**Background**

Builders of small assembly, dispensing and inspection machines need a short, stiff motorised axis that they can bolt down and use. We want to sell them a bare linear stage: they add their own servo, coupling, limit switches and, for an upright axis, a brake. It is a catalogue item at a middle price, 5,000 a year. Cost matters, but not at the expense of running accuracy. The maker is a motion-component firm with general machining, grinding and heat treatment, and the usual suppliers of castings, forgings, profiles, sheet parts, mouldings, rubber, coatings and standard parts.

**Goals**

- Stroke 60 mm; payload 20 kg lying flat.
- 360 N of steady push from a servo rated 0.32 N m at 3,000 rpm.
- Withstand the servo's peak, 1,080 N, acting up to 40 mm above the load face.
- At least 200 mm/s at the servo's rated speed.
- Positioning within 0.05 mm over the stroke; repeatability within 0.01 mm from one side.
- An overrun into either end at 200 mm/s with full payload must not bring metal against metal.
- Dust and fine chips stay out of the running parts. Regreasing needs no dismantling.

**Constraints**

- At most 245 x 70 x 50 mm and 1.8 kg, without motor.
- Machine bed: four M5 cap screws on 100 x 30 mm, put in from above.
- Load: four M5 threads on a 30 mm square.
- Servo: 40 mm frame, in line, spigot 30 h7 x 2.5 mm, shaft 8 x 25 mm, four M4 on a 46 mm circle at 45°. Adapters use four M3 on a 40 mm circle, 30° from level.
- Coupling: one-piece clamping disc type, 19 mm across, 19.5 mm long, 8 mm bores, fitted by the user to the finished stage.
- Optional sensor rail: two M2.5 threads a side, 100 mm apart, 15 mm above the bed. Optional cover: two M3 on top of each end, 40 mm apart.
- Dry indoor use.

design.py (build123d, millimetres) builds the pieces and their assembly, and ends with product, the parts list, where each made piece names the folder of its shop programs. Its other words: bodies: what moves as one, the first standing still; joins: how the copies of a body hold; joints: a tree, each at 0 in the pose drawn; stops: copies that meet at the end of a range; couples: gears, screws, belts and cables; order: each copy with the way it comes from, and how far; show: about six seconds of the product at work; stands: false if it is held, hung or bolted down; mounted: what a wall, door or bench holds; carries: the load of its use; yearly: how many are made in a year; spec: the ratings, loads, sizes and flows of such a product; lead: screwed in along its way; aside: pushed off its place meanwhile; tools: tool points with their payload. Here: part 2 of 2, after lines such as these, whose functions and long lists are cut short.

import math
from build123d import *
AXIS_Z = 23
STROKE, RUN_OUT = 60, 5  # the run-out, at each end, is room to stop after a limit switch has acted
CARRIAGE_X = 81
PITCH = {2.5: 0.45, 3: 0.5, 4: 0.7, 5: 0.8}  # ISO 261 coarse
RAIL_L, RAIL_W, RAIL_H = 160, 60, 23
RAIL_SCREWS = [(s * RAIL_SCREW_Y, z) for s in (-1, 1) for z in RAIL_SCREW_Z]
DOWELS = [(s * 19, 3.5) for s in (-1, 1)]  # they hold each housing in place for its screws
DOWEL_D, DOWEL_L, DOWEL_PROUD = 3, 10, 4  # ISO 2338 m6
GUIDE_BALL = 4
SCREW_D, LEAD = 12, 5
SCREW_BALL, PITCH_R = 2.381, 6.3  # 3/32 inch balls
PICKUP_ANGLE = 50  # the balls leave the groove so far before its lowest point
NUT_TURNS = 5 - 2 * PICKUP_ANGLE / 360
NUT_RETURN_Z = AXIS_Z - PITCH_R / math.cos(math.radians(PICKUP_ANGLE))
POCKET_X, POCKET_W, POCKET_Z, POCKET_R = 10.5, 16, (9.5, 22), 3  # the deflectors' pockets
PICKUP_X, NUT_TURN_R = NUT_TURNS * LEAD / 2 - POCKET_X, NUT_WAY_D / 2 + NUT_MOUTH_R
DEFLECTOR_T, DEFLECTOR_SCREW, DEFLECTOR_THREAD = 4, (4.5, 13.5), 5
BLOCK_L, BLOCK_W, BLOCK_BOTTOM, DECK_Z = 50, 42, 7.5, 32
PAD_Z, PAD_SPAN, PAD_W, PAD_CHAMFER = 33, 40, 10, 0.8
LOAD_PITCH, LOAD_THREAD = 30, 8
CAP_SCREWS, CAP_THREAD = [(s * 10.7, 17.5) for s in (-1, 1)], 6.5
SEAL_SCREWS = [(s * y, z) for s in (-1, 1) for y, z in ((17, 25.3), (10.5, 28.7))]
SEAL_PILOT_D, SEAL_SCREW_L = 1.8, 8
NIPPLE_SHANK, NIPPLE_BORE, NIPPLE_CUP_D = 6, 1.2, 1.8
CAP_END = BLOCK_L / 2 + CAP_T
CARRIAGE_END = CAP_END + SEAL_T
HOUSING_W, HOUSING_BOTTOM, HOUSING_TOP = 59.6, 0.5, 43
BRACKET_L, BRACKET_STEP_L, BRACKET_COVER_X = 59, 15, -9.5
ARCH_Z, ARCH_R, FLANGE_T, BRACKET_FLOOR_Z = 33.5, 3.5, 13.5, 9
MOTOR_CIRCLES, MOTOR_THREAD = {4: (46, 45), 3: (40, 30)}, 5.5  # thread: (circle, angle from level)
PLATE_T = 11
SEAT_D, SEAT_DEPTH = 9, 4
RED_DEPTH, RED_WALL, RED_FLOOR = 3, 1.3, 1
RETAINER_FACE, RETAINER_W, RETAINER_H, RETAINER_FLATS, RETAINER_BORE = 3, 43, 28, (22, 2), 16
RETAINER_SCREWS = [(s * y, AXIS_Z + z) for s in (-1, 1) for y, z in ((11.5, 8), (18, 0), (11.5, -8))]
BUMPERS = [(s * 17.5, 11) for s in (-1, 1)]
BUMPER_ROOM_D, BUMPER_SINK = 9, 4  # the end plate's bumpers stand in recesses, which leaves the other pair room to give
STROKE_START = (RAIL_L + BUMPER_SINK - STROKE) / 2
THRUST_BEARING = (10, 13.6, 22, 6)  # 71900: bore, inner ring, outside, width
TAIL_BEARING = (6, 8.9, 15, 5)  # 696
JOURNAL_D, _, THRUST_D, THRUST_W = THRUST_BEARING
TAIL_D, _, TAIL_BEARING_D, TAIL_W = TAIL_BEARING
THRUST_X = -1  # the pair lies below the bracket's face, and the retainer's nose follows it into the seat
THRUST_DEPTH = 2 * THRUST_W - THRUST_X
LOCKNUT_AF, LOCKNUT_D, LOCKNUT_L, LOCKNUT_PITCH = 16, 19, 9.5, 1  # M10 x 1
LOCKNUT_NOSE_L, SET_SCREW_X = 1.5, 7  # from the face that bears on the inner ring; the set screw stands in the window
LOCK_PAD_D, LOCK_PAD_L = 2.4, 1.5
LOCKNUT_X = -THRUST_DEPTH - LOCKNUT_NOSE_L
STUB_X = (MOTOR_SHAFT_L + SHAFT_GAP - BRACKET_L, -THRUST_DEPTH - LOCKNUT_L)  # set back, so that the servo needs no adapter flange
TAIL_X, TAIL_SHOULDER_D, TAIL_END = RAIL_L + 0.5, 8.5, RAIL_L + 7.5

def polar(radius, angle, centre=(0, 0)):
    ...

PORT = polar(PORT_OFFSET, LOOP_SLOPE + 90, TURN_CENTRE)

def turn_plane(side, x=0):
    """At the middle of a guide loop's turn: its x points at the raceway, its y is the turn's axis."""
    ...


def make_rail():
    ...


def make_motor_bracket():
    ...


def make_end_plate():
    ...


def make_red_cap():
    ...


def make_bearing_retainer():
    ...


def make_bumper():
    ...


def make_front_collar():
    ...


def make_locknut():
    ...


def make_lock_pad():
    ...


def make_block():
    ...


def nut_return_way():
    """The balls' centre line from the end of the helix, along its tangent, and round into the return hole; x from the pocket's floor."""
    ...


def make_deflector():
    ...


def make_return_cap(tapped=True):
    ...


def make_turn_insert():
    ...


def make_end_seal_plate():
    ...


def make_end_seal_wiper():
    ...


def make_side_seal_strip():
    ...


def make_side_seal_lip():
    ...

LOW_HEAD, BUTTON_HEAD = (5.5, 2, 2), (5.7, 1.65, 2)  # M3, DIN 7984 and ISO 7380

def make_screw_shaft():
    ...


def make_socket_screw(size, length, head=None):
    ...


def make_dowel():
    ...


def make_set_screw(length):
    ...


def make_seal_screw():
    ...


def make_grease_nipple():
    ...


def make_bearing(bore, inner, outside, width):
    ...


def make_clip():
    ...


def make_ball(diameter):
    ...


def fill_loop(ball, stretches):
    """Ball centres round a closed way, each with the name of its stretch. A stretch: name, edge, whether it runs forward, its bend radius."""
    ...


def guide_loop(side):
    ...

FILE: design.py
def nut_loop():
    start = Plane(origin=(-NUT_TURNS * LEAD / 2, 0, AXIS_Z), x_dir=(0, *polar(1, 270 + PICKUP_ANGLE)), z_dir=(1, 0, 0))
    helix = start.location * Edge.make_helix(LEAD, NUT_TURNS * LEAD, PITCH_R)
    straight, bend = (Pos(POCKET_X, 0, 0) * edge for edge in nut_return_way())
    tail = [("tail turn", straight, True, None), ("tail turn", bend.trim(0, 2 / 3), True, NUT_TURN_R), ("return", bend.trim(2 / 3, 1), True, NUT_TURN_R)]
    motor = [(name.replace("tail", "motor"), Rot(0, 0, 180) * edge, False, radius) for name, edge, _, radius in reversed(tail)]
    hole = Edge.make_line(bend @ 1, (bend @ 1).rotate(Axis.Z, 180))
    return fill_loop(SCREW_BALL, [("loaded", helix, True, PITCH_R), *tail, ("return", hole, True, None), *motor])


GUIDE_BALLS = guide_loop(-1) + guide_loop(1)
SCREW_BALLS = nut_loop()

if __name__ == "__main__":
    carriage = Pos(CARRIAGE_X, 0, 0)
    ends = [carriage, carriage * Rot(0, 0, 180)]
    out, back = Rot(0, 90, 0), Rot(0, -90, 0)
    on_axis = lambda x: Pos(x, 0, AXIS_Z)
    locknut = on_axis(-THRUST_DEPTH) * Rot(0, 0, 180)
    thrust_inner, thrust_outer = make_bearing(*THRUST_BEARING)
    tail_inner, tail_outer = make_bearing(*TAIL_BEARING)
    bumper, deflector, return_cap, turn_insert = make_bumper(), make_deflector(), make_return_cap(), make_turn_insert()
    seal_plate, wiper, strip, lip = make_end_seal_plate(), make_end_seal_wiper(), make_side_seal_strip(), make_side_seal_lip()
    guide_ball, screw_ball, seal_screw = make_ball(GUIDE_BALL), make_ball(SCREW_BALL), make_seal_screw()
    bracket_screw, plate_screw, dowel = make_socket_screw(4, 20), make_socket_screw(4, 16), make_dowel()
    retainer_screw, lower_screw = make_socket_screw(3, 10, LOW_HEAD), make_socket_screw(3, 10, BUTTON_HEAD)
    cap_screw, deflector_screw = make_socket_screw(2.5, 16), make_socket_screw(3, 8)

    assembly = Compound(children=[
        Location() * make_rail(),  # Rail-1
        *[Pos(x, *p) * turn * dowel for x, turn in ((-DOWEL_PROUD, out), (RAIL_L + DOWEL_PROUD, back)) for p in DOWELS],  # Dowel
        Location() * make_motor_bracket(),  # Motor bracket-1
        Location() * make_bearing_retainer(),  # Bearing retainer-1
        Pos(RAIL_L, 0, 0) * make_end_plate(),  # End plate-1
        Pos(RAIL_L + PLATE_T - RED_DEPTH, 0, 0) * make_red_cap(),  # Red cap-1
        *[Pos(x, *p) * Rot(0, 0, turn) * bumper for x, turn in ((0, 0), (RAIL_L + BUMPER_SINK, 180)) for p in BUMPERS],  # Bumper
        *[Pos(-FLANGE_T, *p) * back * bracket_screw for p in RAIL_SCREWS],  # Bracket screw
        *[Pos(RAIL_L + PLATE_T - SEAT_DEPTH, *p) * out * plate_screw for p in RAIL_SCREWS],  # End plate screw
        *[Pos(RETAINER_FACE, y, z) * out * retainer_screw for y, z in RETAINER_SCREWS if z >= AXIS_Z],  # Retainer screw
        *[Pos(RETAINER_FACE, y, z) * out * lower_screw for y, z in RETAINER_SCREWS if z < AXIS_Z],  # Lower retainer screw
        *[on_axis(THRUST_X - k * THRUST_W) * out * thrust_outer for k in (2, 1)],  # Thrust bearing outer ring
        *[on_axis(THRUST_X - k * THRUST_W) * out * thrust_inner for k in (2, 1)],  # Thrust bearing inner ring
        on_axis(TAIL_X) * out * tail_outer,  # Tail bearing outer ring-1
        on_axis(TAIL_X) * out * tail_inner,  # Tail bearing inner ring-1
        on_axis(TAIL_X + TAIL_W) * out * make_clip(),  # Clip-1
        on_axis(0) * make_screw_shaft(),  # Screw shaft-1
        on_axis(THRUST_X) * make_front_collar(),  # Front collar-1
        locknut * make_locknut(),  # Locknut-1
        locknut * Pos(SET_SCREW_X, 0, JOURNAL_D / 2) * make_lock_pad(),  # Lock pad-1
        locknut * Pos(SET_SCREW_X, 0, JOURNAL_D / 2 + LOCK_PAD_L + 3) * make_set_screw(3),  # Set screw-1
        carriage * make_block(),  # Block-1
        *[end * Pos(POCKET_X, 0, 0) * deflector for end in ends],  # Deflector
        *[end * Pos(POCKET_X + DEFLECTOR_T, *DEFLECTOR_SCREW) * out * deflector_screw for end in ends],  # Deflector screw
        *[end * Pos(BLOCK_L / 2, 0, 0) * return_cap for end in ends],  # Return cap
        *[end * turn_plane(side, BLOCK_L / 2).location * Rot(Z=90 - side * 90) * turn_insert for end in ends for side in (-1, 1)],  # Turn insert
        *[end * Pos(CAP_END, 0, 0) * wiper for end in ends],  # End seal wiper
        *[end * Pos(CAP_END, 0, 0) * seal_plate for end in ends],  # End seal plate
        *[end * strip for end in ends],  # Side seal strip
        *[end * lip for end in ends],  # Side seal lip
        *[end * Pos(CARRIAGE_END, *p) * out * cap_screw for end in ends for p in CAP_SCREWS],  # Cap screw
        *[end * Pos(CARRIAGE_END, *p) * out * seal_screw for end in ends for p in SEAL_SCREWS],  # Seal screw
        ends[0] * Pos(CARRIAGE_END, *PORT) * out * make_grease_nipple(),  # Grease nipple-1
        ends[1] * Pos(CARRIAGE_END, *PORT) * out * make_set_screw(NIPPLE_SHANK),  # Port plug-1
        *[carriage * Pos(centre) * guide_ball for _, centre in GUIDE_BALLS],  # Guide ball
        *[carriage * Pos(centre) * screw_ball for _, centre in SCREW_BALLS],  # Nut ball
    ])


def copies(name, *numbers):
    return [f"{name}-{n}" for n in numbers]


def put(names, way, travel):
    return {"put": [names] if isinstance(names, str) else names, "from": way, "travel": travel}


def feed(name, loop, stretch, way, travel):
    """The balls of one stretch, one by one, the deepest first."""
    balls = sorted((way[0] * centre.X, n) for n, (where, centre) in enumerate(loop, 1) if where == stretch)
    return [put(f"{name}-{n}", way, travel) for _, n in balls]


def wind_in(n, centre):
    """A nut ball goes in at the open tail pocket, and the turning screw carries it along the groove."""
    gate_x = math.ceil(NUT_TURNS) * LEAD / 2
    return {"put": [f"Nut ball-{n}"], "path": [[gate_x - centre.X, 0, 0], [0, 0, NUT_RETURN_Z - AXIS_Z + PITCH_R], [RAIL_L / 2, 0, 0]],
            "lead": LEAD, "at": [0, 0, AXIS_Z]}


def close_end(n, way, fitting):
    """The port's fitting goes in ahead of the seal screws, while it has room to turn."""
    return [put(f"@return cap {n}", way, 100), put(f"@end seal {n}", way, 100), put(copies("Cap screw", 2 * n - 1, 2 * n), way, 110),
            put(fitting, way, 100), put(copies("Seal screw", *range(4 * n - 3, 4 * n + 1)), way, 100)]


TAIL, MOTOR, UP = [1, 0, 0], [-1, 0, 0], [0, 0, 1]

TRAVEL = [STROKE_START - RUN_OUT - CARRIAGE_X, STROKE_START + STROKE + RUN_OUT - CARRIAGE_X]  # from bumper to bumper
FEED = -LEAD / 360  # mm a degree: a right-hand screw draws its nut toward the motor
PAYLOAD_KG, THRUST_N, MOTOR_NMM = 20, 360, 320  # lying flat, with the user's 100 W servo: the ground screw takes 302, seals and bearings about 15
ENDS = ((1, TAIL, "tail turn"), (2, MOTOR, "motor turn"))
MARKING_PAINT = "#7d3f3a paint"  # the screws are blackened, and only their heads are painted
THRUST_BEARING_NAME = "sealed angular contact ball bearing 71900, 10 x 22 x 6"

product = {
    "name": "Ball screw linear stage, 60 x 160 U-rail",
    "yearly": 5000,
    "pieces": {
        # The guide grooves of rail and block are form-ground, and lapped to the arch; the wheel's tip leaves a flat in the bottom
        "Rail": {"folder": "rail", "material": "steel C45", "finish": "blackened steel"},
        "Motor bracket": {"folder": "motor_bracket", "material": "aluminium 6061-T6", "finish": "black anodised"},
        "End plate": {"folder": "end_plate", "material": "aluminium 6061-T6", "finish": "black anodised"},
        "Bearing retainer": {"folder": "bearing_retainer", "material": "steel C45", "finish": "blackened steel"},
        "Red cap": {"folder": "red_cap", "material": "TPU", "finish": "#b5302f plastic"},
        "Bumper": {"folder": "bumper", "material": "TPU", "finish": "black rubber"},  # 55 Shore D: a pair stops payload, screw and motor from full speed
        # The screw comes from a screw specialist: induction hardened, straightened, and ground in groove and journals
        "Screw shaft": {"bought": f"ground ball screw shaft {SCREW_D} x {LEAD}, right hand, class C5, 58 HRC, with finished ends",
                        "material": "steel", "finish": "polished steel", "grams": 145,
                        "threads": [{"male": True, "d": JOURNAL_D, "pitch": LOCKNUT_PITCH, "from": [STUB_X[1], 0, 0], "to": [LOCKNUT_X, 0, 0]}]},
        "Front collar": {"folder": "front_collar", "material": "steel C45", "finish": "steel"},
        "Locknut": {"folder": "locknut", "material": "steel C45", "finish": "blackened steel",
                    "threads": [{"male": False, "d": JOURNAL_D, "pitch": LOCKNUT_PITCH, "from": [0, 0, 0], "to": [LOCKNUT_L, 0, 0]}]},
        "Lock pad": {"folder": "lock_pad", "material": "brass C360", "finish": "brass"},
        "Block": {"folder": "block", "material": "case-hardening steel 16MnCr5", "finish": "blackened steel"},
        "Deflector": {"folder": "deflector", "material": "acetal (POM)", "finish": "black plastic"},
        "Return cap": {"folder": "return_cap", "material": "acetal (POM)", "finish": "#303034 plastic"},
        "Turn insert": {"folder": "turn_insert", "material": "acetal (POM)", "finish": "white plastic"},
        "End seal plate": {"folder": "end_seal_plate", "material": "steel DC01", "finish": "blackened steel"},
        "End seal wiper": {"folder": "end_seal_wiper", "material": "rubber NBR", "finish": "black rubber"},
        "Side seal strip": {"folder": "side_seal_strip", "material": "steel DC01", "finish": "blackened steel"},
        "Side seal lip": {"folder": "side_seal_lip", "material": "rubber NBR", "finish": "black rubber"},
        "Guide ball": {"bought": f"BALL {GUIDE_BALL}"},
        "Nut ball": {"bought": f"BALL {SCREW_BALL}"},
        # A matched pair, back to back, which the locknut preloads
        "Thrust bearing outer ring": {"bought": THRUST_BEARING_NAME, "material": "steel", "finish": "steel", "grams": 6},
        "Thrust bearing inner ring": {"bought": THRUST_BEARING_NAME, "material": "steel", "finish": "steel", "grams": 3},
        "Tail bearing outer ring": {"bought": "BEARING 696"},
        "Tail bearing inner ring": {"bought": "BEARING 696"},
        "Clip": {"bought": "DIN6799 4"},
        "Dowel": {"bought": f"ISO2338 {DOWEL_D}x{DOWEL_L}"},
        # Every socket screw goes in with medium-strength threadlocker, which isn't listed
        "Bracket screw": {"bought": "ISO4762 M4x20", "finish": MARKING_PAINT},
        "End plate screw": {"bought": "ISO4762 M4x16", "finish": MARKING_PAINT},
        # The retainer's four inner screws take 0.35 N m, crosswise, and then the two outer ones 0.1
        # Their low heads stay 4.5 or more from the carriage's when the bumpers touch
        "Retainer screw": {"bought": "low head socket cap screw DIN 7984 M3x10", "material": "steel", "finish": MARKING_PAINT, "grams": 0.8,
                           "threads": [{"male": True, "d": 3, "pitch": PITCH[3], "from": [0, 0, 0], "to": [0, 0, -10]}]},
        "Lower retainer screw": {"bought": "ISO7380 M3x10", "finish": "blackened steel"},
        "Deflector screw": {"bought": "ISO4762 M3x8", "finish": "blackened steel"},
        "Cap screw": {"bought": "ISO4762 M2.5x16", "finish": "blackened steel"},
        "Seal screw": {"bought": f"TAPPING 2.2x{SEAL_SCREW_L}", "finish": MARKING_PAINT},
        "Set screw": {"bought": "ISO4026 M3x3", "finish": "blackened steel"},
        "Port plug": {"bought": f"ISO4026 M3x{NIPPLE_SHANK}", "finish": "blackened steel"},
        "Grease nipple": {"bought": "grease nipple M3, straight, cup type, flat body", "material": "brass", "finish": "nickel", "grams": 1.2,
                          "threads": [{"male": True, "d": 3, "pitch": PITCH[3], "from": [0, 0, 0], "to": [0, 0, -NIPPLE_SHANK]}]},
    },
    "bodies": {
        "frame": ["Rail-1"],
        "screw": ["Screw shaft-1", "Front collar-1", "Locknut-1", "Lock pad-1", "Set screw-1", "Clip-1",
                  "Tail bearing inner ring-1", *copies("Thrust bearing inner ring", 1, 2)],
        "carriage": ["Block-1", "Grease nipple-1", "Port plug-1", *(copy for name, count in (
            ("Deflector", 2), ("Deflector screw", 2), ("Return cap", 2), ("Turn insert", 4), ("End seal wiper", 2), ("End seal plate", 2),
            ("Side seal strip", 2), ("Side seal lip", 2), ("Cap screw", 4), ("Seal screw", 8), ("Guide ball", len(GUIDE_BALLS)), ("Nut ball", len(SCREW_BALLS)),
        ) for copy in copies(name, *range(1, count + 1)))],
    },
    "joins": [
        ["Red cap-1", "End plate-1", "snap"],
        *([f"Dowel-{n}", "Rail-1", "press"] for n in (1, 2, 3, 4)),
        *([f"Bumper-{n}", "Motor bracket-1" if n < 3 else "End plate-1", "press"] for n in (1, 2, 3, 4)),  # barbed
        *([f"End seal wiper-{n}", f"End seal plate-{n}", "overmould"] for n in (1, 2)),
        *([f"Side seal lip-{n}", f"Side seal strip-{n}", "overmould"] for n in (1, 2)),
    ],
    # The stage is sold bare: it has no motor, sensor, board or cable, and so no drives and no harnesses.
    # The screw runs back under load, and the carriage pinches against the housings: brake, limit switches and guard are the host machine's.
    "joints": [
        {"name": "screw", "type": "hinge", "on": "frame", "moves": "screw", "at": [0, 0, AXIS_Z], "axis": TAIL, "range": [TRAVEL[1] / FEED, TRAVEL[0] / FEED]},
        {"name": "travel", "type": "slide", "on": "frame", "moves": "carriage", "at": [CARRIAGE_X, 0, AXIS_Z], "axis": TAIL, "range": TRAVEL},
    ],
    "couples": [{"follows": "travel", "drive": "screw", "ratio": FEED, "between": ["Nut ball-39", "Screw shaft-1"]}],
    "stops": [{"joint": "travel", "at": TRAVEL[0], "between": ["End seal plate-2", "Bumper-1"]},
              {"joint": "travel", "at": TRAVEL[1], "between": ["End seal plate-1", "Bumper-3"]}],
    "tools": [{"on": "Block-1", "at": [CARRIAGE_X, 0, PAD_Z], "payload_kg": PAYLOAD_KG}],
    "stands": False, "mounted": ["Rail-1"],  # the user's four M5 screws hold it to the machine's bed
    "carries": [{"on": ["Block-1"], "newtons": 10 * PAYLOAD_KG}],
    "order": [
        # The rubber is vulcanised onto its steel in the mould, not put on
        *({"group": f"end seal {n}", "steps": [{"put": [f"End seal plate-{n}"]}, put(f"End seal wiper-{n}", [-way[0], 0, 0], 10)]} for n, way, _ in ENDS),
        *({"group": f"side seal {n}", "steps": [{"put": [f"Side seal strip-{n}"]}, put(f"Side seal lip-{n}", [0, 0, -1], 10)]} for n in (1, 2)),
        # Deflectors and caps are filled lying open side up, and grease keeps the balls in; the inserts are pushed in over them, gate end to the deck
        *({"group": f"deflector {n}", "steps": [{"put": [f"Deflector-{n}"]}, *feed("Nut ball", SCREW_BALLS, turn, [-way[0], 0, 0], 10)]} for n, way, turn in ENDS),
        *({"group": f"return cap {n}", "steps": [{"put": [f"Return cap-{n}"]}, *feed("Guide ball", GUIDE_BALLS, turn, [-way[0], 0, 0], 15),
                                                 put(copies("Turn insert", 2 * n - 1, 2 * n), [-way[0], 0, 0], 10)]} for n, way, turn in ENDS),
        {"group": "carriage and screw", "steps": [
            {"put": ["Block-1"]},  # upright in a fixture, tail end up, under a ball dispenser
            put("@deflector 2", MOTOR, 25),
            put("Deflector screw-2", MOTOR, 25),
            {**put("Screw shaft-1", MOTOR, 115), "lead": LEAD, "at": [0, 0, AXIS_Z]},
            *(wind_in(n, centre) for n, (where, centre) in enumerate(SCREW_BALLS, 1) if where == "loaded"),
            *feed("Nut ball", SCREW_BALLS, "return", TAIL, 100),
            # The screw is wound back to its nose, so that the finger enters the open end of the groove
            {**put("@deflector 1", TAIL, 75), "aside": {"Screw shaft-1": [-13 * LEAD, 0, 0]}},
            put("Deflector screw-1", TAIL, 80),
            *close_end(2, MOTOR, "Port plug-1"),
        ]},
        {"group": "fixed end", "steps": [
            {"put": ["Motor bracket-1"]},
            *(put([f"Thrust bearing outer ring-{n}", f"Thrust bearing inner ring-{n}"], TAIL, 20) for n in (1, 2)),
            put("Bearing retainer-1", TAIL, 10),
            put(copies("Retainer screw", 1, 2, 3, 4) + copies("Lower retainer screw", 1, 2), TAIL, 15),
            put(copies("Bumper", 1, 2), TAIL, 15),
        ]},
        {"group": "floating end", "steps": [{"put": ["End plate-1"]}, put(copies("Bumper", 3, 4), MOTOR, 10)]},
        {"put": ["Rail-1"]},
        put(copies("Dowel", 1, 2), MOTOR, 10),
        put(copies("Dowel", 3, 4), TAIL, 10),
        # The block goes into the upright rail empty, on a setting shim; the guide balls then drop into closed ways
        put("@carriage and screw", TAIL, 200),
        *feed("Guide ball", GUIDE_BALLS, "loaded", TAIL, 120),
        *feed("Guide ball", GUIDE_BALLS, "return", TAIL, 120),
        put("@side seal 1", TAIL, 120),
        put("@side seal 2", TAIL, 120),
        *close_end(1, TAIL, "Grease nipple-1"),
        put("Front collar-1", MOTOR, 50),
        put("@fixed end", MOTOR, 60),
        # The bracket's screws go in through the side arches; a ball-end driver runs them in past the motor wall, and a short key tightens them
        {"put": copies("Bracket screw", 1, 2), "path": [[-22, 0, 0], [0, -15, 0]]},
        {"put": copies("Bracket screw", 3, 4), "path": [[-22, 0, 0], [0, 15, 0]]},
        {"put": ["Locknut-1"], "path": [[STUB_X[0] + THRUST_DEPTH - 1, 0, 0], [0, 0, 35]]},
        put("Lock pad-1", UP, 25),
        put("Set screw-1", UP, 25),
        put(["Tail bearing outer ring-1", "Tail bearing inner ring-1"], TAIL, 15),
        put("Clip-1", UP, 30),
        put("@floating end", TAIL, 25),
        # Each housing's screws are tightened with the carriage wound up to that end, so that the nut centres its bearing
        put(copies("End plate screw", 1, 2, 3, 4), TAIL, 25),
        put("Red cap-1", TAIL, 10),
    ],
    "show": [{"move": {"screw": TRAVEL[1] / FEED}, "seconds": 1.5}, {"move": {"screw": TRAVEL[0] / FEED}, "seconds": 3}, {"move": {"screw": 0}, "seconds": 1.5}],
    "spec": {
        "size": [BRACKET_L + RAIL_L + PLATE_T, RAIL_W, HOUSING_TOP],
        "grams": 1580,
        "mates": [["Block-1", "M5"], ["Block-1", f"holes {LOAD_PITCH}"], *(["Motor bracket-1", f"PCD {d}"] for d, _ in MOTOR_CIRCLES.values())],
        "work": [{"drive": "screw", "by": "motor", "out": "travel", "travel": STROKE, "newtons": THRUST_N, "rated": MOTOR_NMM}],
        "loads": [{"on": "Block-1", "newtons": 3 * THRUST_N, "way": TAIL, "at": [CARRIAGE_X, 0, PAD_Z]}],  # the servo's peak
    },
}
